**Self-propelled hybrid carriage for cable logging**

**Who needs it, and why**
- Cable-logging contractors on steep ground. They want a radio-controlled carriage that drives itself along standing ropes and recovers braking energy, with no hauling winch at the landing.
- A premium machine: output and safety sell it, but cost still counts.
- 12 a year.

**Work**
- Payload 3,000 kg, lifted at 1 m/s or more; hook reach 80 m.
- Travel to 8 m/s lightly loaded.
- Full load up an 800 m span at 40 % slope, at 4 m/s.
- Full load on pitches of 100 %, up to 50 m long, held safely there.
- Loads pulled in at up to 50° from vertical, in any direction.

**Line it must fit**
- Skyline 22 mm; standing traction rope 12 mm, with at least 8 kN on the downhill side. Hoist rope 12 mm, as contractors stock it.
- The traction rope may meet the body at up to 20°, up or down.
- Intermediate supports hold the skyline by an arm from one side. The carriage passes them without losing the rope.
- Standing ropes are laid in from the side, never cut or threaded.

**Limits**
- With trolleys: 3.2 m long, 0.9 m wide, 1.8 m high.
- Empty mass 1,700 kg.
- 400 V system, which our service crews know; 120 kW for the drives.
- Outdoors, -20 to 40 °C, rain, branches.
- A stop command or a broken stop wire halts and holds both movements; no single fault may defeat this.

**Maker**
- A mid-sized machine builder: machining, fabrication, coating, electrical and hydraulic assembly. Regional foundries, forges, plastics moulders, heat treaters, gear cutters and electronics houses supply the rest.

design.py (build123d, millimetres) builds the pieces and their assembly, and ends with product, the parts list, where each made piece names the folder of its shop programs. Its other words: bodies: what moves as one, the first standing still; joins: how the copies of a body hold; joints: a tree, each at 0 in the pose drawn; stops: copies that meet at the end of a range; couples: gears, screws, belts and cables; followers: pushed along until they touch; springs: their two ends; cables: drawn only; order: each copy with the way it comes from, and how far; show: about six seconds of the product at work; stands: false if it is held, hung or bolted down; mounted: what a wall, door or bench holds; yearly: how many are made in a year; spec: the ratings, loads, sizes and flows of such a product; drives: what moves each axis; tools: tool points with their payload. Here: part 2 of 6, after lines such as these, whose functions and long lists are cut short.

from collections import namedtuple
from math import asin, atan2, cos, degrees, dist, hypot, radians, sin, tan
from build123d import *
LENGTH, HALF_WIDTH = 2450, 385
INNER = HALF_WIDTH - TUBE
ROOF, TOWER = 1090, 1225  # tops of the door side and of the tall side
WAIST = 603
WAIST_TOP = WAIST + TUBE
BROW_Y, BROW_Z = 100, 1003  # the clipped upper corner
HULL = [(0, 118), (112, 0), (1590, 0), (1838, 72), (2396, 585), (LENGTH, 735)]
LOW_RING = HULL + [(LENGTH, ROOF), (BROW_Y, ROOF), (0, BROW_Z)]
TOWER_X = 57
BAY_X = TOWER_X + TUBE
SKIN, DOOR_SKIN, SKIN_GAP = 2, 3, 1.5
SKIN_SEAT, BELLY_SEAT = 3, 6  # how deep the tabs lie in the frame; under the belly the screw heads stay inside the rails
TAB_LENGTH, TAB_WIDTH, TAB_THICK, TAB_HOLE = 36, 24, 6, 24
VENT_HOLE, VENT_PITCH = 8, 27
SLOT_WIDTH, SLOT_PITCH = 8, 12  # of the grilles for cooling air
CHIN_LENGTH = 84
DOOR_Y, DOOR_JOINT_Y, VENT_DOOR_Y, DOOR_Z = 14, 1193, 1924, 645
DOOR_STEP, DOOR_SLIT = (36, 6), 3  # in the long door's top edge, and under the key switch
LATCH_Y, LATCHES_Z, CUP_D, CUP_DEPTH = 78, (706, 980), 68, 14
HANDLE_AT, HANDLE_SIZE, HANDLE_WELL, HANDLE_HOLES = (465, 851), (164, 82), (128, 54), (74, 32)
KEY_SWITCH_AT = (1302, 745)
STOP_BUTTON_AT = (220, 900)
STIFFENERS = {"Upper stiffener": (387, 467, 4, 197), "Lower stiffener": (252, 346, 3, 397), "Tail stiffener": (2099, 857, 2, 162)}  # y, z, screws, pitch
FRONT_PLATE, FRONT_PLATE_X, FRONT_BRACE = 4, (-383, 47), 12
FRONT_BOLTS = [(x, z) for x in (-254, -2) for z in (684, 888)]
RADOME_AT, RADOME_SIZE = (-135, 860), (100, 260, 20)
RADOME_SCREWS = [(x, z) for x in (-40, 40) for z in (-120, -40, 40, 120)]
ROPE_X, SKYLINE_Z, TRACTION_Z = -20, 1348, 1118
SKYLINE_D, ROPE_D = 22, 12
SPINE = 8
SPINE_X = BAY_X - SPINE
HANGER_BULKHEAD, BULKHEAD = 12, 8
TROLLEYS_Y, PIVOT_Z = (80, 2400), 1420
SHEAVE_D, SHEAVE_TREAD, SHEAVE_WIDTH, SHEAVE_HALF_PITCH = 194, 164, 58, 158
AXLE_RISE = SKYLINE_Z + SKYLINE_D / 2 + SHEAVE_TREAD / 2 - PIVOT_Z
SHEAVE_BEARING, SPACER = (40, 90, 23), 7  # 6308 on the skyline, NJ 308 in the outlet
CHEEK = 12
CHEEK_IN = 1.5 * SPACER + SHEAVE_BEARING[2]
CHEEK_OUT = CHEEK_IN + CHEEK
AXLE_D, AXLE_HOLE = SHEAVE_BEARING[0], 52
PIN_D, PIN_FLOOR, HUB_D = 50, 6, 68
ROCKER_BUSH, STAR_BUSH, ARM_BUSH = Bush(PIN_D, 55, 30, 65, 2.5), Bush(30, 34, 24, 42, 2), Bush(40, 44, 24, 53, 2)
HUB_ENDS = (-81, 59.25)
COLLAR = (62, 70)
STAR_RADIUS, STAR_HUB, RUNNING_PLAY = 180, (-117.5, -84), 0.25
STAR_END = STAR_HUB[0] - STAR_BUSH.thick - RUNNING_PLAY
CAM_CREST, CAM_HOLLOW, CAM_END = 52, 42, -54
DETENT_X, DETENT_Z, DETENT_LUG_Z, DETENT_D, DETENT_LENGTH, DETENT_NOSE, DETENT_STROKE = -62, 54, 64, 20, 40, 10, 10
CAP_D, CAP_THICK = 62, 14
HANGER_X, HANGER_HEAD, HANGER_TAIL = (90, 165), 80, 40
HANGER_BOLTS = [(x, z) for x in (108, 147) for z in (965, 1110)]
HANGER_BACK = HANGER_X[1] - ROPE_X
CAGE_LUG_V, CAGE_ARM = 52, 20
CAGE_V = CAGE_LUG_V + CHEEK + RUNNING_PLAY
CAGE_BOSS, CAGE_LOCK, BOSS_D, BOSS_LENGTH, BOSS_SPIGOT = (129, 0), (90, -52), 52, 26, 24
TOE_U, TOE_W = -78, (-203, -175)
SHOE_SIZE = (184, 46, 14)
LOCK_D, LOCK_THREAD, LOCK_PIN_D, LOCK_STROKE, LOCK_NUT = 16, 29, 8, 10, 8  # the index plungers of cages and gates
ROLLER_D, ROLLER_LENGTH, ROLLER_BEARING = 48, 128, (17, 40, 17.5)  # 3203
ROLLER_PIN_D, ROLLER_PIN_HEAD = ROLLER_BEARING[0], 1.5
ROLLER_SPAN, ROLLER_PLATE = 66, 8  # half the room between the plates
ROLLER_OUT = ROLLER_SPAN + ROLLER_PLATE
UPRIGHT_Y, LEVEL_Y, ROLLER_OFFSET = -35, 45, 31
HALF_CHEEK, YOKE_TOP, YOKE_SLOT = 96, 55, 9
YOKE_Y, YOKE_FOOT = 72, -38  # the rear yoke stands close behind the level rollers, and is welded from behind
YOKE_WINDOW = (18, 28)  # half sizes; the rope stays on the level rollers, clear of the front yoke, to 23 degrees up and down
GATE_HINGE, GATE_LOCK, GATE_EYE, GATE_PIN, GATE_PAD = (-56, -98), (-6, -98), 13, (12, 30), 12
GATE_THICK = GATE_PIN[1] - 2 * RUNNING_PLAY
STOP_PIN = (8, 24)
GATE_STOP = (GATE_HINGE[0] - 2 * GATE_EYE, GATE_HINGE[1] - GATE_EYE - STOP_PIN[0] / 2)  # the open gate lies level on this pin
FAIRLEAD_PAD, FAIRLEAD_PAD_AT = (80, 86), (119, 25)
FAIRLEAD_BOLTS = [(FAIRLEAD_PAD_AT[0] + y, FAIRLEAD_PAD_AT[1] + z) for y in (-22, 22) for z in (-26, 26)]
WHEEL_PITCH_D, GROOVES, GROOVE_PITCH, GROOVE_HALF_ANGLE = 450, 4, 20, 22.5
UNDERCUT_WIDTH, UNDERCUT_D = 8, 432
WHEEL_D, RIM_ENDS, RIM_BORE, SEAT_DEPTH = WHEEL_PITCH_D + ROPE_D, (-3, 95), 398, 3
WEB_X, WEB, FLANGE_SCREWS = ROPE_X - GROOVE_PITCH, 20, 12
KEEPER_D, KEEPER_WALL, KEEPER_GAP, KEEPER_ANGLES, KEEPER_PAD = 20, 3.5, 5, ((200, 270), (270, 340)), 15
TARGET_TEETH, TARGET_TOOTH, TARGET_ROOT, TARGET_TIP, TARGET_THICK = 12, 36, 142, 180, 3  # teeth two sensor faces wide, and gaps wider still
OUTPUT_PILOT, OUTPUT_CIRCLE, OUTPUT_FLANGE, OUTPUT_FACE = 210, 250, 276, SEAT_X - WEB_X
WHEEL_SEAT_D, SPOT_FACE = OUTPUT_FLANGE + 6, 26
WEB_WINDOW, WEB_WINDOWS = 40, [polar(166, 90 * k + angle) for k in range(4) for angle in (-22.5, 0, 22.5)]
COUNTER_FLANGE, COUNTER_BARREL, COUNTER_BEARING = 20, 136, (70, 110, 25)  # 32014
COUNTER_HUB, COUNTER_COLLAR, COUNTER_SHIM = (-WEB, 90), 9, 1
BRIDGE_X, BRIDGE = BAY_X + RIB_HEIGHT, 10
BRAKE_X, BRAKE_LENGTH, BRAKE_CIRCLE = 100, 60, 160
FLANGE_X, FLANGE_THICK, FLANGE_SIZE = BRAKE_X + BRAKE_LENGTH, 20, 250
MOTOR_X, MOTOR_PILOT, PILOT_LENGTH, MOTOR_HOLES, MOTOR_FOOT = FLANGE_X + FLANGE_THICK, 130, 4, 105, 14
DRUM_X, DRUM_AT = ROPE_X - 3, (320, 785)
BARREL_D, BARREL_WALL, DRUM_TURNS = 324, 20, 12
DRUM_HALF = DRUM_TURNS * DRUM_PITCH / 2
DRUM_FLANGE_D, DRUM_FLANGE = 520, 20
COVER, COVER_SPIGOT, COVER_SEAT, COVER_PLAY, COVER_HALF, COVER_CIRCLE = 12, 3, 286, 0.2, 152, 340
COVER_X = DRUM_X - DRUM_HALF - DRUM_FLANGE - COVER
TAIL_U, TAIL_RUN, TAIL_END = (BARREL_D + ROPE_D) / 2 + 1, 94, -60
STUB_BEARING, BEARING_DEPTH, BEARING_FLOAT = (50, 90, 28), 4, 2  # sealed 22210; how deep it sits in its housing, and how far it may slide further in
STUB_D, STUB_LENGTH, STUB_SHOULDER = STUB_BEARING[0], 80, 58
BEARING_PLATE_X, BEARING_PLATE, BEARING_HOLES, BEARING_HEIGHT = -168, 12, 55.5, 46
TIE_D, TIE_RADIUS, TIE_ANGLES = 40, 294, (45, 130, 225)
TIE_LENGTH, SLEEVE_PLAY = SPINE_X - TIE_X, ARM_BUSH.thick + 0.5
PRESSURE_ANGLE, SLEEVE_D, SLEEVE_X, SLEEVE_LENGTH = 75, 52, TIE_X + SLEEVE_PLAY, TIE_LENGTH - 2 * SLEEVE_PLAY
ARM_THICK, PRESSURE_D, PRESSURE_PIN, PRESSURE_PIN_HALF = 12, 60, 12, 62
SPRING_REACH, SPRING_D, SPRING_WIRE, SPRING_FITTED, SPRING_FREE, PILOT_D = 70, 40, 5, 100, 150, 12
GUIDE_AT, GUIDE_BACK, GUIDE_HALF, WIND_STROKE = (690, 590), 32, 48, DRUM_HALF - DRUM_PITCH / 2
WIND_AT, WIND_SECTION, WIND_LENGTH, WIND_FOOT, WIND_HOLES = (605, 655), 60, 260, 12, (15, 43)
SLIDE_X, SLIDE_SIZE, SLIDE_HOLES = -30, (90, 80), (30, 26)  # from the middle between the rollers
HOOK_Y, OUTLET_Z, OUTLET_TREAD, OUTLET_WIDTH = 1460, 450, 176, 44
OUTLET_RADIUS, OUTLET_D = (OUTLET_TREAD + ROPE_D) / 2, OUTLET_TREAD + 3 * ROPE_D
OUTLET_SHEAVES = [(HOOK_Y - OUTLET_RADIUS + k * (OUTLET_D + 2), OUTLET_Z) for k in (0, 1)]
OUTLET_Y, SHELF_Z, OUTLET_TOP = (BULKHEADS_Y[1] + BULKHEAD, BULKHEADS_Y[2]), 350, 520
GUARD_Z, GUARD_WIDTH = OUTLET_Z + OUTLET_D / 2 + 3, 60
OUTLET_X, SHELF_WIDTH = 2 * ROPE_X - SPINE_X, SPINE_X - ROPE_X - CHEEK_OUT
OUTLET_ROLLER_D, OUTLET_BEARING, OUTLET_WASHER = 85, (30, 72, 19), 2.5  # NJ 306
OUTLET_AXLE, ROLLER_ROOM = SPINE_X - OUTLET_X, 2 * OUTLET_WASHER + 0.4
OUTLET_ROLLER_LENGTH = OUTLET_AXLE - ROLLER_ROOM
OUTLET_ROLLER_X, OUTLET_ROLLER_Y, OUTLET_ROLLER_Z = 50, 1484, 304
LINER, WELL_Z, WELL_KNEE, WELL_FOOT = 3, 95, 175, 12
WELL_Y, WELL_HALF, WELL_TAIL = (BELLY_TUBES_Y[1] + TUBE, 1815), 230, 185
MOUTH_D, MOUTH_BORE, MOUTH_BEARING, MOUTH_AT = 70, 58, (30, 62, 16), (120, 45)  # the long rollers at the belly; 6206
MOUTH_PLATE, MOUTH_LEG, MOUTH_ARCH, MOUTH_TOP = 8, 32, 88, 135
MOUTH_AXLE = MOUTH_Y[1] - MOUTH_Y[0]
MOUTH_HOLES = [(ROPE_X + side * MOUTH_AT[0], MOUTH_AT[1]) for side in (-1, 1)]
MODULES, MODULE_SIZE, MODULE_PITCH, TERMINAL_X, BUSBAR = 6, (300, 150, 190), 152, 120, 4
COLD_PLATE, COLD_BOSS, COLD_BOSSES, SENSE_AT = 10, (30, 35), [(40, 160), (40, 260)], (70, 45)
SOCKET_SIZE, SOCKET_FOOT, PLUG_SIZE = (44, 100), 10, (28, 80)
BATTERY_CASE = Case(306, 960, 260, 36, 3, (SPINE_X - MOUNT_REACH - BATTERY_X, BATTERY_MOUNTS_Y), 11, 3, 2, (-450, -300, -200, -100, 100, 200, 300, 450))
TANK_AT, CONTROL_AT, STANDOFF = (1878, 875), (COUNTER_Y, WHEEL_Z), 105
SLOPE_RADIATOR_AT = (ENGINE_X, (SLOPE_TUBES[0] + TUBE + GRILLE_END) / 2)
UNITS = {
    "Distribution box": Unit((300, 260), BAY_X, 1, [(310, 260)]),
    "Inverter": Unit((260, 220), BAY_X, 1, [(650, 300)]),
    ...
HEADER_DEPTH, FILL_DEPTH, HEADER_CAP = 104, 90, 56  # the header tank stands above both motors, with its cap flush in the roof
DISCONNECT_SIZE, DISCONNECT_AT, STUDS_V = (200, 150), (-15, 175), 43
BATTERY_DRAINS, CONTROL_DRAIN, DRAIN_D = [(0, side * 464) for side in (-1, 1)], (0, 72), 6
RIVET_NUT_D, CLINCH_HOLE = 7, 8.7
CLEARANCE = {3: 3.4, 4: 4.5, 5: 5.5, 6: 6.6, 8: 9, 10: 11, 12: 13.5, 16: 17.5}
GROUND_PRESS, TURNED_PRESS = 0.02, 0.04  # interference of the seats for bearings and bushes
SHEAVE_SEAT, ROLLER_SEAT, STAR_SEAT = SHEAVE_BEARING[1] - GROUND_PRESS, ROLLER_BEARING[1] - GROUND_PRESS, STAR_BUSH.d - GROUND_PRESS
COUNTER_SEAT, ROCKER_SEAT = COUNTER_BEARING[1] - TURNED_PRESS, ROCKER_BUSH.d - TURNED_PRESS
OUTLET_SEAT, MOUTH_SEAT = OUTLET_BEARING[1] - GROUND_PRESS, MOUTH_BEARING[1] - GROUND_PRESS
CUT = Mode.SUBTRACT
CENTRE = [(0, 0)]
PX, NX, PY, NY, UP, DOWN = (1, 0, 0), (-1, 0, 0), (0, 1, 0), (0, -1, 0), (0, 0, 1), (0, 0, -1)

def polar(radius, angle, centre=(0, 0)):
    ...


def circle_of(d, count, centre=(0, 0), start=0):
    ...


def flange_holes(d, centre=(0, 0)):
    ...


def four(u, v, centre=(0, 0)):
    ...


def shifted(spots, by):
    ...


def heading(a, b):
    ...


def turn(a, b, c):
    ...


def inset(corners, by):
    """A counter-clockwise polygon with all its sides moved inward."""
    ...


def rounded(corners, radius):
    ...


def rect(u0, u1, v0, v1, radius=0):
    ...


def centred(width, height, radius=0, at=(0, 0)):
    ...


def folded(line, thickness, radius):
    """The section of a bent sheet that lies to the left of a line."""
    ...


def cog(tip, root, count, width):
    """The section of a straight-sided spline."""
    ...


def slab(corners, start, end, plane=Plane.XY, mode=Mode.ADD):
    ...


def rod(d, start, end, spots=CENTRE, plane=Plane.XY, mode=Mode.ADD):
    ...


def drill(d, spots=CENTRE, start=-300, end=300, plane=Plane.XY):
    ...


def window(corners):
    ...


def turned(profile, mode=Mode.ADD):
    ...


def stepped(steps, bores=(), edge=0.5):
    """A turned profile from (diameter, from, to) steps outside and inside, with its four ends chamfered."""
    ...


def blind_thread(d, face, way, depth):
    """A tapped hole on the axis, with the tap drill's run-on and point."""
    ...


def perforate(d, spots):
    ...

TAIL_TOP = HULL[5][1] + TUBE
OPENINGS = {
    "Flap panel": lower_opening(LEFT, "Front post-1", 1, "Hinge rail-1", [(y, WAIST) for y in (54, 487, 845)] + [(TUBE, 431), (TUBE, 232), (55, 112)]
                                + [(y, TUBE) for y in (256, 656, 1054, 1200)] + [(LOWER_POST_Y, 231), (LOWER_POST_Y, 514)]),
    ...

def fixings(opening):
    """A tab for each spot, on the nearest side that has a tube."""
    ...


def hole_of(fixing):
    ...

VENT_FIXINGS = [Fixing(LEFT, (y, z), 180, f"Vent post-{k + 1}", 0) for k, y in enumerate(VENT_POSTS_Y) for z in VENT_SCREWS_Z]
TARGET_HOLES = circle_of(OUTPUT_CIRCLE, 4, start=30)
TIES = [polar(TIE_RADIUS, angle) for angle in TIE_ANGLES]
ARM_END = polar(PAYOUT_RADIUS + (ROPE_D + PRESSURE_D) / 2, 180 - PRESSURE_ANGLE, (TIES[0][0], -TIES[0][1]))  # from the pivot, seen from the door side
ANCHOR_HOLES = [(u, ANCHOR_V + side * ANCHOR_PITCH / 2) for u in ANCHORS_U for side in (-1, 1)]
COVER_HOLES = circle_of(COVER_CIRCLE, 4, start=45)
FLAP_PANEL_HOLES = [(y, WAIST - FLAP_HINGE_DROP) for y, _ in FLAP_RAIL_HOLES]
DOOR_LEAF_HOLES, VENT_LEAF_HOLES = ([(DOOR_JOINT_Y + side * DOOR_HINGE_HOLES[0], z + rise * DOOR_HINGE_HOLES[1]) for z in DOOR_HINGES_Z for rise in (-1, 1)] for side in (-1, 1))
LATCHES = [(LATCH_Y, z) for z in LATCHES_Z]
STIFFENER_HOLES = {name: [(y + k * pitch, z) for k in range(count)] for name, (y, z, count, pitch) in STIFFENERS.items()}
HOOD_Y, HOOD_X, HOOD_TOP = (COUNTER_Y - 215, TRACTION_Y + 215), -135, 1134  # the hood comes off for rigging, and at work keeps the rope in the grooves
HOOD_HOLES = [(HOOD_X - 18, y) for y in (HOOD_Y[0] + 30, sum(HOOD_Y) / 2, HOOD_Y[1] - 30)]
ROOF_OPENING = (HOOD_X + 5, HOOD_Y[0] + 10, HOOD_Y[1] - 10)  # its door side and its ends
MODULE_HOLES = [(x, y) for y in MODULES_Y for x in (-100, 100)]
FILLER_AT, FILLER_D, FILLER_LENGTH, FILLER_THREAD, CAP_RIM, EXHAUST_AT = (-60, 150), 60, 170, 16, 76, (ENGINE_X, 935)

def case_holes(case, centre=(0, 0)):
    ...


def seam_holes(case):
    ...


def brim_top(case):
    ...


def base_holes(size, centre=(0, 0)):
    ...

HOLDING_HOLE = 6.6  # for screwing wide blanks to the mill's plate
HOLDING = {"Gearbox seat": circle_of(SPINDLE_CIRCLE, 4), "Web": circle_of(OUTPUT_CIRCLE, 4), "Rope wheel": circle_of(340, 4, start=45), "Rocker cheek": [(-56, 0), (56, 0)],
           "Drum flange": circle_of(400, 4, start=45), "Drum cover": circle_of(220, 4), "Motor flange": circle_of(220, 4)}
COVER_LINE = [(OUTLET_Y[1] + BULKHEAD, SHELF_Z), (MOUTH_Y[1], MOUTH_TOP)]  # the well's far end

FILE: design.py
def make_mouth_plate():
    """It carries one end of both long rollers. Its legs stay inside their outline, and the rope passes under its arch."""
    (x, z), inner, level = MOUTH_AT, SPINE_X - ROPE_X, WELL_Z - LINER
    half = [(x - MOUTH_LEG, MOUTH_ARCH, 20), (x - MOUTH_LEG, z - MOUTH_LEG, MOUTH_LEG - 1), (x + MOUTH_LEG, z - MOUTH_LEG, MOUTH_LEG - 1), (x + MOUTH_LEG, level, 4), (inner, level), (inner, MOUTH_TOP)]
    with BuildPart() as plate:
        slab(half + [(-c[0], *c[1:]) for c in half[::-1]], 0, MOUTH_PLATE)
        drill(CLEARANCE[12], shifted(MOUTH_HOLES, (-ROPE_X, 0)))
    return plate.part


def make_well_cover():
    with BuildPart() as plate:
        slab(rect(OUTLET_X, SPINE_X, 0, dist(*COVER_LINE)), 0, LINER)
    return plate.part


def make_outlet_arm():
    with BuildPart() as arm:
        slab([(OUTLET_X, SHELF_Z), (SPINE_X, SHELF_Z), (SPINE_X, OUTLET_TOP), (ROPE_X - CHEEK_OUT - 10, OUTLET_TOP, 10), (OUTLET_X, SHELF_Z + 40)], 0, BULKHEAD)
    return arm.part


def make_outlet_cheek():
    """Both are welded in on a mandrel through their holes. The horn carries the rope guard."""
    y, half = OUTLET_SHEAVES[0][0], GUARD_WIDTH / 2
    with BuildPart() as cheek:
        slab([*rect(*OUTLET_Y, SHELF_Z, OUTLET_TOP)[:3], (y + 2 * half, OUTLET_TOP, 20), (y + half, GUARD_Z), (y - half, GUARD_Z), (y - 2 * half, OUTLET_TOP, 20), (OUTLET_Y[0], OUTLET_TOP)], 0, CHEEK)
        drill(AXLE_HOLE + 0.3, OUTLET_SHEAVES)
        drill(80, [(1245, OUTLET_Z - 15)])
    return cheek.part


def make_rope_guard():
    """It lies over the rim where the dropline runs on; the second sheave's rim shuts the groove where it runs off."""
    with BuildPart() as guard:
        slab(centred(2 * CHEEK_OUT, GUARD_WIDTH), 0, SPINE)
    return guard.part


def make_outlet_shelf():
    with BuildPart() as shelf:
        slab(rect(-SHELF_WIDTH / 2, SHELF_WIDTH / 2, *OUTLET_Y), 0, SPINE)
    return shelf.part


def make_roller_lug():
    foot, reach = OUTLET_ROLLER_Z - 24, SPINE_X - ROPE_X
    with BuildPart() as lug:
        slab([(CHEEK_IN, SHELF_Z), (OUTLET_ROLLER_X - 26, foot, 18), (OUTLET_ROLLER_X + 22, foot, 20), (reach, OUTLET_ROLLER_Z), (reach, SHELF_Z)], 0, CHEEK)
        drill(CLEARANCE[16], [(OUTLET_ROLLER_X, OUTLET_ROLLER_Z)])
    return lug.part


def make_spring_seat():
    with BuildPart() as seat:
        slab([(-25, -25, 15), (SPINE_X - DRUM_X, -25), (SPINE_X - DRUM_X, 25), (-25, 25, 15)], 0, SPINE)
        drill(PILOT_D + 0.3)
    return seat.part


# Panels and doors

def panel_screw_holes(name):
    return [hole_of(fixing) for fixing in fixings(OPENINGS[name])]


def panel_blank(name):
    slab(rounded(inset(OPENINGS[name].corners, SKIN_GAP), 3), 0, SKIN)
    drill(CLEARANCE[6], panel_screw_holes(name))


def make_plain_panel(name):
    with BuildPart() as panel:
        panel_blank(name)
    return panel.part


def make_keel_strip():
    """It widens as far as the funnel above it narrows."""
    corners = OPENINGS["Keel strip"].corners
    with BuildPart() as strip:
        slab(rounded(inset([*corners[:2], (-WELL_TAIL, corners[2][1]), corners[3]], SKIN_GAP), 3), 0, SKIN)
        drill(CLEARANCE[6], panel_screw_holes("Keel strip"))
    return strip.part


def make_flap_panel():
    with BuildPart() as panel:
        panel_blank("Flap panel")
        drill(CLEARANCE[5], FLAP_PANEL_HOLES)
        drill(CLEARANCE[6], STIFFENER_HOLES["Upper stiffener"] + STIFFENER_HOLES["Lower stiffener"])
    return panel.part


def make_tail_side_panel():
    with BuildPart() as panel:
        panel_blank("Tail side panel")
        drill(CLEARANCE[6], STIFFENER_HOLES["Tail stiffener"])
    return panel.part


def make_stiffener(name):
    _, _, count, pitch = STIFFENERS[name]
    with BuildPart() as bar:
        slab(rect(-20, (count - 1) * pitch + 20, -15, 15, 4), 0, TAB_THICK)
        drill(6, [(k * pitch, 0) for k in range(count)])
    return bar.part


def make_lower_vent():
    """Three fields of holes, each six wide, that end along the rising underside."""
    rim, screws = inset(OPENINGS["Lower vent"].corners, 22), panel_screw_holes("Lower vent")
    grid = [(y + k * VENT_PITCH, WAIST - 24 * row) for y in (1342, 1540, 1738) for k in range(6) for row in range(1, 24)]
    inside = lambda spot: all(turn(rim[k - 1], b, spot) > 0 for k, b in enumerate(rim))
    with BuildPart() as panel:
        panel_blank("Lower vent")
        perforate(VENT_HOLE, [spot for spot in grid if inside(spot) and min(dist(spot, screw) for screw in screws) > 16])
    return panel.part


def slot_field(spots, length):
    with BuildSketch() as slots:
        with Locations(*spots):
            SlotOverall(length, SLOT_WIDTH)
    extrude(slots.sketch, amount=SKIN, mode=CUT)


def make_far_lower_vent():
    """The inlet for the air of all three radiators."""
    rim, length = inset(OPENINGS["Far lower vent"].corners, 40), 100
    inside = lambda spot: all(turn(rim[k - 1], b, spot) > 0 for k, b in enumerate(rim))
    grid = [(1395 + 108 * k, WAIST - 44 - SLOT_PITCH * row) for k in range(8) for row in range(42)]
    with BuildPart() as panel:
        panel_blank("Far lower vent")
        slot_field([(y, z) for y, z in grid if inside((y + length / 2, z))], length)
    return panel.part


def make_slope_grille():
    """The large radiator blows out through it."""
    x, along = SLOPE_RADIATOR_AT
    with BuildPart() as panel:
        panel_blank("Slope grille")
        slot_field([(x + 128 * k, along + SLOT_PITCH * row) for k in (-1, 0, 1) for row in range(-16, 17)], 120)
    return panel.part


def make_nose_panel():
    """Its lower edge is folded under, and perforated for cooling air."""
    knee, slope, half = inset(LOW_RING, SKIN_SEAT)[0][1], 90 + heading(*HULL[:2]), INNER - SKIN_GAP
    line = [polar(CHIN_LENGTH - 3, 180 + slope, (knee, 0)), (knee, 0), (WAIST - SKIN_GAP, 0)]
    chin = Plane((0, knee, 0), x_dir=PX, z_dir=(0, -sin(radians(slope)), cos(radians(slope))))
    with BuildPart() as panel:
        slab(folded(line, SKIN, SKIN), -half, half, Plane.YZ)
        drill(CLEARANCE[6], panel_screw_holes("Nose panel"))
        drill(5, [(16 * (k + row % 2 / 2) - 340, -18 - 13 * row) for row in range(5) for k in range(43)], -5, 8, chin)
    return panel.part


def make_rear_panel():
    slope = heading((0, BROW_Z), (BROW_Y, ROOF))
    line = [(TAIL_TOP + SKIN_GAP, 0), (BROW_Z, 0), polar(hypot(BROW_Y, ROOF - BROW_Z) - 6, 90 - slope, (BROW_Z, 0))]
    with BuildPart() as panel:
        slab(folded(line, SKIN, SKIN), SKIN_GAP - INNER, TOWER_X - SKIN_GAP - 2, Plane.YZ)
        drill(CLEARANCE[6], panel_screw_holes("Rear panel"), -5, 5)
        drill(60, [EXHAUST_AT], -5, 5)
    return panel.part


def make_rear_tower_panel():
    with BuildPart() as panel:
        panel_blank("Rear tower panel")
        drill(22.5, [STOP_BUTTON_AT])
    return panel.part


def make_front_roof():
    with BuildPart() as panel:
        panel_blank("Front roof")
        window(rect(ROOF_OPENING[0], BAY_X + 20, *ROOF_OPENING[1:], 10))
        drill(CLINCH_HOLE, HOOD_HOLES)
    return panel.part


def make_wheel_hood():
    foot = ROOF - SKIN_SEAT + SKIN
    line = [(HOOD_X - 32, foot), (HOOD_X, foot), (HOOD_X, HOOD_TOP), (SPINE_X - 2, HOOD_TOP)]
    with BuildPart() as hood:
        slab(folded(line, SKIN, SKIN), -HOOD_Y[1], -HOOD_Y[0], Plane.XZ)
        drill(CLEARANCE[6], HOOD_HOLES, foot - 1, foot + 5)
    return hood.part


def make_tower_roof():
    with BuildPart() as panel:
        panel_blank("Tower roof")
        for y0, y1 in ((0, TROLLEYS_Y[0] + 44), (TROLLEYS_Y[1] - 44, LENGTH)):
            window(rect(0, HANGER_X[1] + 84, y0, y1, 4))
        drill(CAP_RIM + 8, [(BAY_X + FILLER_AT[1], TANK_AT[0] + FILLER_AT[0])])
        drill(HEADER_CAP + 24, [(BAY_X + HEADER_DEPTH / 2, UNITS["Header tank"].spots[0][0])])
    return panel.part


def make_front_plate():
    """Folded back over the clipped corner."""
    knee, slope = BROW_Z + 2, heading((0, BROW_Z), (BROW_Y, ROOF))
    line = [(WAIST_TOP + 5, 0), (knee, 0), polar(hypot(BROW_Y, ROOF - BROW_Z) - 4, slope - 90, (knee, 0))]
    with BuildPart() as plate:
        slab(folded(line, FRONT_PLATE, FRONT_PLATE), *FRONT_PLATE_X, Plane.YZ)
        drill(CLEARANCE[12], FRONT_BOLTS, -5, 8)
        drill(4, shifted(RADOME_SCREWS, RADOME_AT), -5, 8)
        drill(14, [RADOME_AT], -5, 8)
    return plate.part


RADOME_POCKET = (56, 210, 14)


def make_radome():
    with BuildPart() as cover:
        slab(centred(*RADOME_SIZE[:2], 6), 0, RADOME_SIZE[2])
        slab(centred(*RADOME_POCKET[:2], 8), 0, RADOME_POCKET[2], mode=CUT)
        drill(CLEARANCE[4], RADOME_SCREWS)
    return cover.part


def make_door():
    edge = DOOR_JOINT_Y - 1.5
    with BuildPart() as door:
        slab(rounded([(DOOR_Y, DOOR_Z), (edge, DOOR_Z), (edge, ROOF), (BROW_Y + 8, ROOF), (DOOR_Y, BROW_Z + 6)], 3), 0, DOOR_SKIN)
        window(rect(BROW_Y - 20, BROW_Y + DOOR_STEP[0], ROOF - DOOR_STEP[1], ROOF + 10, 3))
        drill(CUP_D + 0.3, LATCHES)
        window(centred(HANDLE_WELL[0] + 1, HANDLE_WELL[1] + 1, 6, HANDLE_AT))
        drill(CLEARANCE[5], four(*HANDLE_HOLES, HANDLE_AT) + DOOR_LEAF_HOLES)
    return door.part


def make_latch_cup():
    rim, floor = CUP_D / 2, -CUP_DEPTH - DOOR_SKIN
    with BuildPart() as cup:
        turned([(rim, 0), (rim - 3, 0), (19, -CUP_DEPTH), (11.25, -CUP_DEPTH), (11.25, floor), (21, floor), (rim, -DOOR_SKIN)])
    return cup.part


def make_vent_door():
    screws = [hole_of(fixing) for fixing in VENT_FIXINGS]
    grid = [(1252 + k * VENT_PITCH, 666 + 18 * row) for k in range(24) for row in range(23)]
    clear = lambda y, z: y > KEY_SWITCH_AT[0] + 42 or z > KEY_SWITCH_AT[1] + 44
    with BuildPart() as door:
        slab(rect(DOOR_JOINT_Y + 1.5, VENT_DOOR_Y, DOOR_Z, ROOF, 3), 0, DOOR_SKIN)
        drill(CLEARANCE[6], screws)
        drill(CLEARANCE[5], VENT_LEAF_HOLES)
        drill(22.5, [KEY_SWITCH_AT])
        window(rect(KEY_SWITCH_AT[0] - DOOR_SLIT / 2, KEY_SWITCH_AT[0] + DOOR_SLIT / 2, DOOR_Z - 10, KEY_SWITCH_AT[1] - 28))
        perforate(VENT_HOLE, [spot for spot in grid if clear(*spot)])
    return door.part


# Trolleys

def sheave(d, tread, groove_radius, flank, width, hub):
    """A sheave for two bearings; flank is the angle of the groove's sides from the radius."""
    rim, half, seat = d / 2, width / 2, SHEAVE_SEAT / 2
    vertex = tread / 2 + groove_radius - groove_radius / sin(radians(flank))
    mouth, face = (rim - vertex) * tan(radians(flank)), SPACER / 2 + SHEAVE_BEARING[2]
    side = [(rim, mouth), (rim, half - 4), (rim - 4, half), (hub / 2 + 6, half), (hub / 2, face), (seat + 0.5, face), (seat, face - 0.5), (seat, SPACER / 2), (seat - 5, SPACER / 2)]
    with BuildPart() as wheel:
        turned([(vertex, 0, groove_radius), *side, *[(r, -z) for r, z in side[::-1]]])
    return wheel.part


def make_skyline_sheave():
    return sheave(SHEAVE_D, SHEAVE_TREAD, 0.53 * SKYLINE_D, 25, SHEAVE_WIDTH, 140)


def make_outlet_sheave():
    return sheave(OUTLET_D, OUTLET_TREAD, 0.53 * ROPE_D, 25, OUTLET_WIDTH, 116)


def make_sheave_axle():
    """Its shoulder reaches through the outer cheek, and the screw clamps both inner rings to the bush in the other."""
    head, shoulder, end = -CHEEK_OUT - 0.5, SPACER - CHEEK_IN, CHEEK_OUT - 1
    with BuildPart() as axle:
        turned(stepped([(76, head - 8, head), (AXLE_HOLE - 0.1, head, shoulder), (AXLE_D - 0.02, shoulder, end)], edge=1))
        blind_thread(16, end, -1, 28)
    return axle.part


def make_axle_bush():
    nose, end = CHEEK_IN - SPACER, CHEEK_OUT - 1
    with BuildPart() as bush:
        turned(stepped([(AXLE_HOLE, nose, nose + 1.5), (AXLE_HOLE + 10, nose + 1.5, CHEEK_IN), (AXLE_HOLE - 0.06, CHEEK_IN, end)], [(AXLE_D + 0.06, nose, end)]))
    return bush.part


def make_sheave_spacer():
    """Its rim centres it in the sheave until the axle is in."""
    half = SPACER / 2
    with BuildPart() as ring:
        turned(stepped([(AXLE_HOLE, -half, -2), (SHEAVE_BEARING[1] - 11, -2, 2), (AXLE_HOLE, 2, half)], [(AXLE_D + 0.2, -half, half)]))
    return ring.part


def end_cap(d):
    with BuildPart() as cap:
        turned(stepped([(d, 0, CAP_THICK)], [(CLEARANCE[16], 0, CAP_THICK)], 1))
    return cap.part


def make_end_cap():
    return end_cap(CAP_D)


def make_rocker_cheek():
    """With an eye on top for lifting, and a tongue under each sheave that keeps the rope in the groove."""
    half = [(0, -48), (88, -48, 14), (104, -88, 10), (150, -88, 16), (218, 2, 50), (192, 78, 44), (110, 66, 40), (34, 52, 24), (22, 160, 18)]
    with BuildPart() as cheek:
        slab(half[1:] + [(-c[0], *c[1:]) for c in half[:0:-1]], 0, CHEEK)
        drill(HUB_D)
        drill(AXLE_HOLE, [(side * SHEAVE_HALF_PITCH, AXLE_RISE) for side in (-1, 1)])
        drill(34, [(side * 94, 12) for side in (-1, 1)])
        drill(20, [(0, 138)])
        drill(HOLDING_HOLE, HOLDING["Rocker cheek"])
    return cheek.part


def make_rocker_hub():
    start, end = HUB_ENDS
    with BuildPart() as hub:
        turned(stepped([(HUB_D - 0.05, start, -CHEEK_IN), (HUB_D + 8, -CHEEK_IN, CHEEK_IN), (HUB_D - 0.05, CHEEK_IN, end)], [(ROCKER_SEAT, start, end)]))
    return hub.part


def make_pivot_pin():
    """Plain where it bends: it stands on the floor of the hanger's bore, and a loose collar takes the rocker's thrust."""
    shoulder, end = STAR_HUB[1] + RUNNING_PLAY, HANGER_BACK - PIN_FLOOR
    with BuildPart() as pin:
        turned(stepped([(STAR_BUSH.bore - 0.06, STAR_END, shoulder), (PIN_D - 0.04, shoulder, end)], edge=1))
        blind_thread(16, STAR_END, 1, 30)
        blind_thread(16, end, -1, 28)
    return pin.part


def make_thrust_collar():
    with BuildPart() as collar:
        turned(stepped([(HUB_D, *COLLAR)], [(PIN_D + 0.2, *COLLAR)]))
    return collar.part


STAR_INSIDE = [(0, STAR_HUB[1]), (40, STAR_HUB[1]), (64, STAR_HUB[1] - 6, 30), (128, -60, 70), (STAR_RADIUS + 20, -60)]
STAR_OUTSIDE = [(STAR_RADIUS + 20, -69), (134, -72, 80), (66, -107, 40), (42, -110), (34, STAR_HUB[0]), (0, STAR_HUB[0])]


def star_blank():
    """Six dished arms with paddle ends; the arm of a support turns it on, and the cam behind its hub sets two of them down again."""
    arm = [(34, -19.6, 12), (108, -12, 30), (142, -29, 16), (STAR_RADIUS - 2, -24, 10), (STAR_RADIUS - 2, 24, 10), (142, 29, 16), (108, 12, 30)]
    lobe = [(CAM_CREST - 4, -15, 30), (CAM_CREST, 0, 2), (CAM_CREST - 4, 15, 30), (CAM_HOLLOW, 30, 2)]
    with BuildPart() as star:
        slab([(*polar(hypot(u, v), heading((0, 0), (u, v)) + 60 * k), r) for k in range(6) for u, v, r in arm], STAR_HUB[0], -50)
        turned(STAR_INSIDE + STAR_OUTSIDE, Mode.INTERSECT)
        slab([(*polar(radius, angle + 60 * k), r) for k in range(6) for radius, angle, r in lobe], STAR_HUB[1] - 6, CAM_END)
        drill(HUB_D + 4, CENTRE, STAR_HUB[1], CAM_END)
    return star.part


def make_star():
    with BuildPart() as star:
        add(star_blank())
        drill(STAR_SEAT)
    return star.part


def make_detent_lug():
    with BuildPart() as lug:
        slab([(-CHEEK_OUT, 16), (DETENT_X - 16, 16, 12), (DETENT_X - 16, -16, 12), (-CHEEK_OUT, -16)], 0, CHEEK)
        drill(DETENT_D, [(DETENT_X, 0)])
    return lug.part


def make_cage_lug():
    """Welded to the inner cheek; it is also the rocker's swing stop against the hanger."""
    with BuildPart() as lug:
        slab([(CHEEK_OUT, -44), (76, -68, 10), (106, -68, 10), (106, -26, 8), (CAGE_BOSS[0] + 26, -26, 24), (CAGE_BOSS[0] + 26, 26, 24), (CHEEK_OUT, 26)], 0, CHEEK)
        drill(12, [CAGE_BOSS])
        drill(LOCK_PIN_D + 0.3, [CAGE_LOCK])
    return lug.part


TOE_SCREW_W, TOE_THREAD = sum(TOE_W) / 2, 18


def make_cage_arm():
    with BuildPart() as arm:
        slab([(TOE_U, TOE_W[0]), (28.5, TOE_W[0], 20), (108, -62, 30), (CAGE_BOSS[0] + 26, -22, 22), (CAGE_BOSS[0] + 26, 26, 24), (106, 26, 20), (62, -18, 20), (8, TOE_W[1], 12), (TOE_U, TOE_W[1])], 0, CAGE_ARM)
        drill(BOSS_SPIGOT, [CAGE_BOSS])
        drill(LOCK_D, [CAGE_LOCK])
        drill(8, [(TOE_SCREW_W, CAGE_ARM / 2)], TOE_U, TOE_U + TOE_THREAD, Plane.YZ)
    return arm.part

def make_cage_boss():
    """Screwed hard to the lug; the cage swings on its spigot to let the skyline in."""
    foot = -CAGE_ARM - 2 * RUNNING_PLAY
    with BuildPart() as boss:
        turned(stepped([(BOSS_SPIGOT - 0.1, foot, 0), (BOSS_D, 0, BOSS_LENGTH)], [(CLEARANCE[12], foot, BOSS_LENGTH - 13), (21, BOSS_LENGTH - 13, BOSS_LENGTH)], 1))
    return boss.part


SHOE_HOLES = [((CAGE_V + CAGE_ARM / 2) * k / 3, 0) for k in (-3, -1, 1, 3)]
SHOE_SINK = 8


def make_shoe():
    length, height, thick = SHOE_SIZE
    with BuildPart() as shoe:
        slab(rect(-length / 2, length / 2, -16, height - 16, 12), 0, thick)
        drill(CLEARANCE[8], SHOE_HOLES)
        drill(14, SHOE_HOLES, thick - SHOE_SINK, thick)
    return shoe.part


HANGER_BOTTOM, HANGER_STEP = 935 - PIVOT_Z, TOWER + 12 - PIVOT_Z
HANGER_OUTLINE = [(HANGER_X[0], HANGER_BOTTOM, 12), (HANGER_X[1], HANGER_BOTTOM, 12), (HANGER_X[1], 38, 20), (ROPE_X + COLLAR[1], 38, 6), (ROPE_X + COLLAR[1], -38, 6), (HANGER_X[0], -38, 16)]


def make_hanger():
    """Open to the door side, so that it passes intermediate supports."""
    with BuildPart() as hanger:
        slab(HANGER_OUTLINE, -HANGER_HEAD / 2, HANGER_HEAD / 2)
        for side in (-1, 1):
            slab(rect(0, 200, HANGER_BOTTOM - 1, HANGER_STEP), *sorted((side * HANGER_TAIL / 2, side * HANGER_HEAD)), mode=CUT)
        drill(PIN_D, CENTRE, 0, HANGER_X[1] - PIN_FLOOR, Plane.YZ)
        drill(CLEARANCE[16], plane=Plane.YZ)
        drill(CLEARANCE[16], shifted(HANGER_BOLTS, (0, -PIVOT_Z)))
    return hanger.part


# Fairleads

def roller(d, length, bearing, seat, bore=None):
    half, width = length / 2, bearing[2]
    with BuildPart() as shell:
        turned(stepped([(d, -half, half)], [(seat, -half, width - half), (bore or bearing[1] - 6, width - half, half - width), (seat, half - width, half)], 1))
    return shell.part


def make_roller():
    return roller(ROLLER_D, ROLLER_LENGTH, ROLLER_BEARING, ROLLER_SEAT)


def make_roller_spacer():
    """Its rim centres it in the roller until the pin is in."""
    half = ROLLER_LENGTH / 2 - ROLLER_BEARING[2]
    with BuildPart() as spacer:
        turned(stepped([(22, -half, -3), (ROLLER_BEARING[1] - 7, -3, 3), (22, 3, half)], [(ROLLER_PIN_D + 0.5, -half, half)]))
    return spacer.part


def make_outlet_roller():
    return roller(OUTLET_ROLLER_D, OUTLET_ROLLER_LENGTH, OUTLET_BEARING, OUTLET_SEAT)


def make_mouth_roller():
    return roller(MOUTH_D, MOUTH_AXLE - ROLLER_ROOM, MOUTH_BEARING, MOUTH_SEAT, MOUTH_BORE)


CLIP_Z, CLIP_GROOVE = -ROLLER_OUT - 0.4, (12, 1.4)  # DIN 6799


def make_roller_pin():
    shank, groove = ROLLER_PIN_D - 0.02, CLIP_Z - CLIP_GROOVE[1]
    with BuildPart() as pin:
        turned(stepped([(shank, groove - 3, groove), (CLIP_GROOVE[0], groove, CLIP_Z), (shank, CLIP_Z, ROLLER_OUT), (24, ROLLER_OUT, ROLLER_OUT + ROLLER_PIN_HEAD)]))
    return pin.part


PIN_HOLE, LUG_HALF = ROLLER_PIN_D + 0.3, 15


def make_fairlead_cheek():
    front, back = UPRIGHT_Y - LUG_HALF, FAIRLEAD_PAD_AT[0] + FAIRLEAD_PAD[0] / 2
    with BuildPart() as cheek:
        slab([(front, ROLLER_OUT), (back, ROLLER_OUT, 10), (back, -20, 10), (HALF_CHEEK, -20, 8), (58, -YOKE_TOP, 10), (0, -ROLLER_OUT, 10), (front, -ROLLER_OUT)], 0, ROLLER_PLATE)
        drill(PIN_HOLE, [(LEVEL_Y, side * ROLLER_OFFSET) for side in (-1, 1)])
        drill(CLEARANCE[12], FAIRLEAD_BOLTS)
    return cheek.part


def make_fairlead_plate():
    with BuildPart() as plate:
        slab([(ROLLER_SPAN, -LUG_HALF), (ROLLER_SPAN, LUG_HALF), (ROLLER_OFFSET - 17, LUG_HALF, 12), (ROLLER_OFFSET - 17, -LUG_HALF, 12)], 0, ROLLER_PLATE)
        drill(PIN_HOLE, [(ROLLER_OFFSET, 0)])
    return plate.part


def yoke(reach, top, eye, underside):
    """A plate across the rope, slotted from the door side; eye is the upper half of the opening round the rope."""
    slot = [(-reach, YOKE_SLOT), *eye]
    slab([*top, (-reach, YOKE_TOP), *slot, *[(u, -v, *radius) for u, v, *radius in slot[::-1]], *underside], 0, ROLLER_PLATE)


def make_front_yoke():
    foot, (half, rise) = GATE_HINGE[1] - GATE_EYE, YOKE_WINDOW
    with BuildPart() as plate:
        yoke(ROLLER_OUT, [(ROLLER_SPAN, ROLLER_OUT), (half, 68, 40), (-55, YOKE_TOP, 40)], [(-half, YOKE_SLOT, 4), (-half, rise, 10), (half, rise, 10)],
             [(-ROLLER_OUT, foot, 12), (GATE_LOCK[0] + 20, foot, 12), (ROLLER_SPAN, -ROLLER_OUT)])
        drill(CLEARANCE[10], [GATE_HINGE])
    return plate.part


def make_rear_yoke():
    with BuildPart() as plate:
        yoke(ROLLER_SPAN, [(ROLLER_SPAN, YOKE_TOP)], [(YOKE_WINDOW[0], YOKE_SLOT, 8)], [(-ROLLER_SPAN, YOKE_FOOT), (ROLLER_SPAN, YOKE_FOOT)])
    return plate.part


def half_cheek(edge):
    with BuildPart() as cheek:
        slab([(0, YOKE_SLOT), (HALF_CHEEK, YOKE_SLOT), *edge, (0, YOKE_TOP)], 0, ROLLER_PLATE)
        drill(PIN_HOLE, [(LEVEL_Y, ROLLER_OFFSET)])
    return cheek.part


def make_upper_half_cheek():
    return half_cheek([(HALF_CHEEK, YOKE_TOP)])


def make_lower_half_cheek():
    return half_cheek([(HALF_CHEEK, 20), (58, YOKE_TOP, 10)])


def make_gate_pad():
    left, right, foot, top = GATE_STOP[0] - 10, GATE_LOCK[0] + GATE_EYE, GATE_STOP[1] - 10, GATE_HINGE[1] + GATE_EYE
    with BuildPart() as pad:
        slab(rounded([(left, foot), (right, foot), (right, top), (GATE_HINGE[0] - GATE_EYE, top), (left, GATE_STOP[1] + 8)], 8), 0, GATE_PAD)
        drill(10, [GATE_HINGE])
        drill(LOCK_PIN_D + 0.3, [GATE_LOCK])
        drill(STOP_PIN[0], [GATE_STOP])
    return pad.part


def make_stop_pin():
    with BuildPart() as pin:
        turned(stepped([(STOP_PIN[0], 0, STOP_PIN[1])], edge=0.8))
    return pin.part


def gate_outline():
    back, inside, tip = GATE_HINGE[0] - GATE_EYE, -ROLLER_OFFSET - ROLLER_D / 2 - 3, 15 - ROLLER_OFFSET
    foot, tail, end = GATE_HINGE[1] - GATE_EYE, GATE_HINGE[1] + GATE_EYE, GATE_LOCK[0] + GATE_EYE
    return [(back, foot, 12), (end, foot, 12), (end, tail, 12), (-52, tail, 5.4), (-52, -ROLLER_OUT, 5.4), (tip, -ROLLER_OUT), (tip, -ROLLER_SPAN), (inside, -ROLLER_SPAN, 5.4),
            (inside, ROLLER_SPAN, 5.4), (tip, ROLLER_SPAN), (tip, ROLLER_OUT), (back, ROLLER_OUT, 10)]


def make_gate():
    """It carries the upright roller of the door side, and swings down about its eye to let the rope in."""
    with BuildPart() as gate:
        slab(gate_outline(), 0, GATE_THICK)
        drill(GATE_PIN[0] + 0.1, [GATE_HINGE])
        drill(LOCK_D, [GATE_LOCK])
        drill(PIN_HOLE, [(-ROLLER_OFFSET, GATE_THICK / 2)], -ROLLER_OUT, ROLLER_OUT, Plane.XZ)
    return gate.part


# Traction wheels

GROOVE_SLOPE = tan(radians(GROOVE_HALF_ANGLE))
GROOVE_VERTEX = WHEEL_PITCH_D / 2 - ROPE_D / 2 / sin(radians(GROOVE_HALF_ANGLE))
GROOVES_Z = [GROOVE_PITCH * (k + 1) for k in range(GROOVES)]
WHEEL_INSIDE = [(RIM_BORE / 2 + 3, RIM_ENDS[1]), (RIM_BORE / 2, SEAT_DEPTH, 10)]
WHEEL_BACK = [(WHEEL_D / 2 - RIM_ENDS[0] - WEB - SEAT_DEPTH, -WEB - SEAT_DEPTH), (WHEEL_D / 2, RIM_ENDS[0])]


def groove_profile(z):
    """An undercut V, in which the rope wedges flush with the rim."""
    side = [(WHEEL_D / 2, (WHEEL_D / 2 - GROOVE_VERTEX) * GROOVE_SLOPE), (GROOVE_VERTEX + UNDERCUT_WIDTH / 2 / GROOVE_SLOPE, UNDERCUT_WIDTH / 2), (UNDERCUT_D / 2, UNDERCUT_WIDTH / 2)]
    return [(r, z - half) for r, half in side] + [(r, z + half) for r, half in side[::-1]]


def make_rope_wheel():
    """Rim and web are one casting, centred on the pilot of the flange that carries it."""
    bore, recess = OUTPUT_PILOT / 2, WHEEL_SEAT_D / 2
    with BuildPart() as wheel:
        turned([(bore, WHEEL_BACK[0][1]), *WHEEL_BACK, *[corner for z in GROOVES_Z for corner in groove_profile(z)], (WHEEL_D / 2, RIM_ENDS[1]),
                *WHEEL_INSIDE, (recess, SEAT_DEPTH), (recess, 0), (bore + 1, 0), (bore, -1)])
        drill(CLEARANCE[16], flange_holes(OUTPUT_CIRCLE))
        drill(SPOT_FACE, flange_holes(OUTPUT_CIRCLE), -WEB - SEAT_DEPTH, -WEB)
        drill(WEB_WINDOW, WEB_WINDOWS)
        drill(HOLDING_HOLE, HOLDING["Rope wheel"])
    return wheel.part


KEEPER_X = WEB_X + 5


def make_rope_keeper():
    """It lies across all grooves, so close that a slack turn cannot leave its own."""
    with BuildPart() as keeper:
        rod(KEEPER_D, 0, SPINE_X - KEEPER_PAD - KEEPER_X)
        drill(KEEPER_D - 2 * KEEPER_WALL)
    return keeper.part


def make_counter_hub():
    """It has the pilot and bolt circle of the gearbox, so that both wheels are alike."""
    (start, end), seat, width = COUNTER_HUB, COUNTER_SEAT, COUNTER_BEARING[2]
    with BuildPart() as hub:
        turned(stepped([(COUNTER_BARREL, start, -10), (OUTPUT_PILOT - 0.05, -10, 0), (OUTPUT_FLANGE, 0, COUNTER_FLANGE), (COUNTER_BARREL, COUNTER_FLANGE, end)],
                       [(seat, start, start + width), (100, start + width, end - width), (seat, end - width, end)], 1))
        drill(16, flange_holes(OUTPUT_CIRCLE))
        drill(6, TARGET_HOLES)
    return hub.part


def make_target_disc():
    """The wheel sensor counts its teeth; behind the gaps the nearest steel lies 20 mm deeper."""
    with BuildPart() as disc:
        slab(cog(TARGET_TIP, TARGET_ROOT, TARGET_TEETH, TARGET_TOOTH), 0, TARGET_THICK)
        drill(COUNTER_BARREL + 0.6)
        drill(CLEARANCE[6], TARGET_HOLES)
        drill(CLEARANCE[16], flange_holes(OUTPUT_CIRCLE))
    return disc.part


def make_counter_spacer():
    """Shims beside it set the two tapered bearings to an end play of 0.02 to 0.08."""
    length = COUNTER_HUB[1] - COUNTER_HUB[0] - 2 * COUNTER_BEARING[2] - COUNTER_SHIM
    with BuildPart() as spacer:
        turned(stepped([(82, 0, length)], [(COUNTER_BEARING[0] + 0.2, 0, length)]))
    return spacer.part


def make_counter_axle():
    """Both ends stop short, so that the caps clamp the cones and the boss."""
    start, collar, d, end = COUNTER_HUB[0] + 2, COUNTER_HUB[1], COUNTER_BEARING[0], BRIDGE_X + BRIDGE - 1 - WEB_X
    with BuildPart() as axle:
        turned(stepped([(d - 0.02, start, collar), (84, collar, collar + COUNTER_COLLAR), (d - 0.04, collar + COUNTER_COLLAR, end)], edge=1))
        blind_thread(16, start, 1, 28)
        blind_thread(16, end, -1, 28)
    return axle.part


def make_counter_cap():
    return end_cap(84)


FLANGE_SINK = 11


def make_motor_flange():
    with BuildPart() as flange:
        slab(centred(FLANGE_SIZE, FLANGE_SIZE, 20), 0, FLANGE_THICK)
        drill(MOTOR_PILOT)
        drill(CLEARANCE[10], circle_of(BRAKE_CIRCLE, 6))
        drill(18, circle_of(BRAKE_CIRCLE, 6), FLANGE_THICK - FLANGE_SINK, FLANGE_THICK)
        drill(12, four(MOTOR_HOLES, MOTOR_HOLES))
        drill(HOLDING_HOLE, HOLDING["Motor flange"])
    return flange.part


# Hoist

def make_drum_barrel():
    """Even at the thickest wall that the pipe may have, the gearbox passes."""
    with BuildPart() as barrel:
        rod(BARREL_D, 0, 2 * DRUM_HALF)
        drill(BARREL_D - 2 * BARREL_WALL)
    return barrel.part


def make_drum_flange():
    with BuildPart() as flange:
        rod(DRUM_FLANGE_D, 0, DRUM_FLANGE)
        drill(COVER_SEAT + 4)
    return flange.part


def make_anchor_flange():
    """Its bore is cut true to the web's after welding, and centres the cover. The rope's end comes out through the slot."""
    with BuildPart() as flange:
        rod(DRUM_FLANGE_D, 0, DRUM_FLANGE)
        drill(COVER_SEAT)
        drill(10, COVER_HOLES + ANCHOR_HOLES)
        window(rect(TAIL_U - 7, TAIL_U + 9, 6, TAIL_RUN + 10, 7))
        drill(HOLDING_HOLE, HOLDING["Drum flange"])
    return flange.part


def make_drum_web():
    """Its rim is cut to suit the pipe as measured, and its bore after welding."""
    with BuildPart() as web:
        rod(BARREL_D - 2 * BARREL_WALL - 0.2, 0, WEB)
        drill(OUTPUT_PILOT)
        drill(CLEARANCE[16], flange_holes(OUTPUT_CIRCLE))
        drill(HOLDING_HOLE, HOLDING["Web"])
    return web.part


def make_drum_cover():
    """Its spigot is cut true to the stub after welding."""
    with BuildPart() as cover:
        slab(centred(2 * COVER_HALF, 2 * COVER_HALF, 60), 0, COVER)
        rod(COVER_SEAT - COVER_PLAY, COVER, COVER + COVER_SPIGOT)
        drill(STUB_D + 10.3)
        drill(CLEARANCE[10], COVER_HOLES)
        drill(90, circle_of(180, 4, start=45))
        drill(HOLDING_HOLE, HOLDING["Drum cover"])
    return cover.part


def make_drum_stub():
    """On the bench its back stands on the anvil, and a cone leads the bearing, which is pressed on as far as the shoulder."""
    shoulder = COVER_X - BEARING_PLATE_X + BEARING_DEPTH
    guide = shoulder + STUB_BEARING[2]
    with BuildPart() as stub:
        turned(stepped([(STUB_D + 10, -COVER - COVER_SPIGOT, 18), (STUB_SHOULDER, 18, shoulder), (STUB_D + TURNED_PRESS, shoulder, guide), (STUB_D - 1, guide + 2, STUB_LENGTH)]))
        blind_thread(10, STUB_LENGTH, -1, 20)
    return stub.part


def make_bearing_plate():
    corners = [corner for angle, following in zip(TIE_ANGLES, TIE_ANGLES[1:] + TIE_ANGLES[:1]) for corner in (
        *[(*polar(32, angle + side, polar(TIE_RADIUS + 30, angle)), 26) for side in (-90, 90)], (*polar(125, angle + (following - angle) % 360 / 2), 40))]
    with BuildPart() as plate:
        slab(corners, 0, BEARING_PLATE)
        drill(STUB_BEARING[1] + 4)  # it passes over the bearing on the drum
        for angle in TIE_ANGLES:
            window([(*polar(side * half, angle + 90, polar(reach, angle)), 12) for side, half, reach in ((-1, 42, 120), (-1, 18, 245), (1, 18, 245), (1, 42, 120))])
        drill(12, four(BEARING_HOLES, BEARING_HOLES))
        drill(CLEARANCE[16], TIES)
    return plate.part


def tapped_bar(*steps, thread=16):
    length = steps[-1][2]
    with BuildPart() as bar:
        turned(stepped(steps, edge=1))
        blind_thread(thread, 0, 1, 30)
        blind_thread(thread, length, -1, 30)
    return bar.part


def make_tie_bar():
    return tapped_bar((TIE_D - 0.06, 0, TIE_LENGTH))


def roller_axle(length, bearing, d, thread):
    seat, shoulder = bearing[0] - 0.02, ROLLER_ROOM / 2 + bearing[2]
    return tapped_bar((seat, 0, shoulder), (d, shoulder, length - shoulder), (seat, length - shoulder, length), thread=thread)


def make_outlet_axle():
    return roller_axle(OUTLET_AXLE, OUTLET_BEARING, 37, 16)


def make_mouth_axle():
    return roller_axle(MOUTH_AXLE, MOUTH_BEARING, 35, 12)


def make_sleeve():
    """The pressure arm's pivot, for two flanged bushes on a tie bar."""
    seat, depth = ARM_BUSH.d - TURNED_PRESS, ARM_BUSH.length + 2
    with BuildPart() as sleeve:
        turned(stepped([(SLEEVE_D, 0, SLEEVE_LENGTH)], [(seat, 0, depth), (42, depth, SLEEVE_LENGTH - depth), (seat, SLEEVE_LENGTH - depth, SLEEVE_LENGTH)]))
    return sleeve.part


def make_pressure_arm():
    way, tail = heading((0, 0), ARM_END), -SPRING_REACH - 24
    nose = polar(17, way, ARM_END)
    with BuildPart() as arm:
        slab([(tail, SPINE), (-40, SPINE), (-34, -36, 24), (22, -36, 24), (66, 2, 90), (*polar(17, way - 90, nose), 15), (*polar(17, way + 90, nose), 15), (-14, 40, 30), (tail, 26, 6)], 0, ARM_THICK)
        drill(SLEEVE_D + 0.3)
        drill(PRESSURE_PIN, [ARM_END])
    return arm.part


def make_arm_bridge():
    with BuildPart() as bridge:
        slab(centred(48, 48, 6), 0, SPINE)
        drill(PILOT_D + 0.3)
    return bridge.part


def make_pressure_pin():
    half = PRESSURE_PIN_HALF
    with BuildPart() as pin:
        turned(stepped([(PRESSURE_PIN + GROUND_PRESS, -half, half)]))
        blind_thread(6, -half, 1, 14)
        blind_thread(6, half, -1, 14)
    return pin.part


def make_pressure_roller():
    """One on each side of the arm: together they reach from flange to flange."""
    start, floor, end = ARM_THICK / 2 + RUNNING_PLAY, PRESSURE_PIN_HALF - RUNNING_PLAY, DRUM_HALF - 2
    with BuildPart() as shell:
        turned(stepped([(PRESSURE_D, start, end)], [(PRESSURE_PIN + 0.3, start, floor), (22, floor, end)]))
    return shell.part


def make_spring_pilot():
    with BuildPart() as pilot:
        turned(stepped([(PILOT_D, -SPINE, 0), (SPRING_D - 2 * SPRING_WIRE - 4, 0, 14)], edge=1))
    return pilot.part


def make_pressure_spring():
    with BuildPart() as spring:
        rod(SPRING_D, 0, SPRING_FITTED)
        drill(SPRING_D - 2 * SPRING_WIRE)
    return spring.part


SLIDE_SCREWS = four(*SLIDE_HOLES, (SLIDE_X, WIND_AT[1] - GUIDE_AT[1]))


def make_guide_back():
    """It is screwed to the level wind's slide, and the rope of every layer passes through its window."""
    left, right, top = SLIDE_X - SLIDE_SIZE[0] / 2, SLIDE_X + SLIDE_SIZE[0] / 2, WIND_AT[1] - GUIDE_AT[1] + SLIDE_SIZE[1] / 2
    with BuildPart() as plate:
        slab([(-GUIDE_HALF, -ROLLER_OUT), (GUIDE_HALF, -ROLLER_OUT), (GUIDE_HALF, ROLLER_OUT), (right, ROLLER_OUT), (right, top, 8), (left, top, 8), (left, 20, 20), (-GUIDE_HALF, -20, 20)], 0, ROLLER_PLATE)
        window(rect(-16, 16, -50, 24, 12))
        drill(CLEARANCE[8], SLIDE_SCREWS)
    return plate.part


def make_guide_plate():
    with BuildPart() as plate:
        slab([(-GUIDE_HALF, -GUIDE_BACK), (GUIDE_HALF, -GUIDE_BACK), (GUIDE_HALF, LUG_HALF + 2, 14), (-GUIDE_HALF, LUG_HALF + 2, 14)], 0, ROLLER_PLATE)
        drill(PIN_HOLE, [(side * ROLLER_OFFSET, 0) for side in (-1, 1)])
    return plate.part


# Cases: a tray with two upturned ends, under a hat-shaped lid

def tray_blank(case):
    t, end, half, top = case.sheet, case.length / 2, case.width / 2 - case.gap, case.sheet + case.height - case.gap
    slab(folded([(-end, top), (-end, 0), (end, 0), (end, top)], t, t), -half, half, Plane.YZ)
    slab([(-half, -1), (half, -1), (half, top, t), (-half, top, t)], -end, end, Plane.XZ, Mode.INTERSECT)
    slab(centred(case.width + 2 * (t + case.flange), case.length - 6 * t, 5), 0, t)
    drill(case.hole, case_holes(case), -1, t + 1)
    if case.seam:
        drill(CLEARANCE[6], seam_holes(case), -1, t + 1)


def lid_blank(case):
    t, half, brim, foot = case.sheet, case.width / 2, case.width / 2 + case.sheet + case.flange, case.sheet + case.gasket
    slab(folded([(-brim, foot), (-half, foot), (-half, t + case.height), (half, t + case.height), (half, foot), (brim, foot)], t, t), -case.length / 2, case.length / 2, Plane.XZ)
    drill(case.hole, case_holes(case), 0, brim_top(case) + 1)
    if case.seam:
        drill(CLEARANCE[6], seam_holes(case), 0, brim_top(case) + 1)


def make_battery_tray():
    end = -BATTERY_CASE.length / 2
    with BuildPart() as tray:
        tray_blank(BATTERY_CASE)
        drill(DRAIN_D, BATTERY_DRAINS, -1, BATTERY_CASE.sheet + 1)
        drill(CLEARANCE[8], MODULE_HOLES)
        drill(COLD_BOSS[0] + 1, COLD_BOSSES)
        drill(CLEARANCE[8], base_holes(DISCONNECT_SIZE, DISCONNECT_AT), 0, -end, Plane.XZ)
        slab(centred(140, 26, 8, (DISCONNECT_AT[0], DISCONNECT_AT[1] + STUDS_V)), 0, -end, Plane.XZ, CUT)
    return tray.part


def make_battery_lid():
    """It cannot come off until the service plug is pulled."""
    with BuildPart() as lid:
        lid_blank(BATTERY_CASE)
        window(centred(PLUG_SIZE[0] + 4, PLUG_SIZE[1] + 4, 6, (-TERMINAL_X, 0)))
    return lid.part


BUSBAR_HOLES = [(0, side * MODULE_PITCH / 2) for side in (-1, 1)]
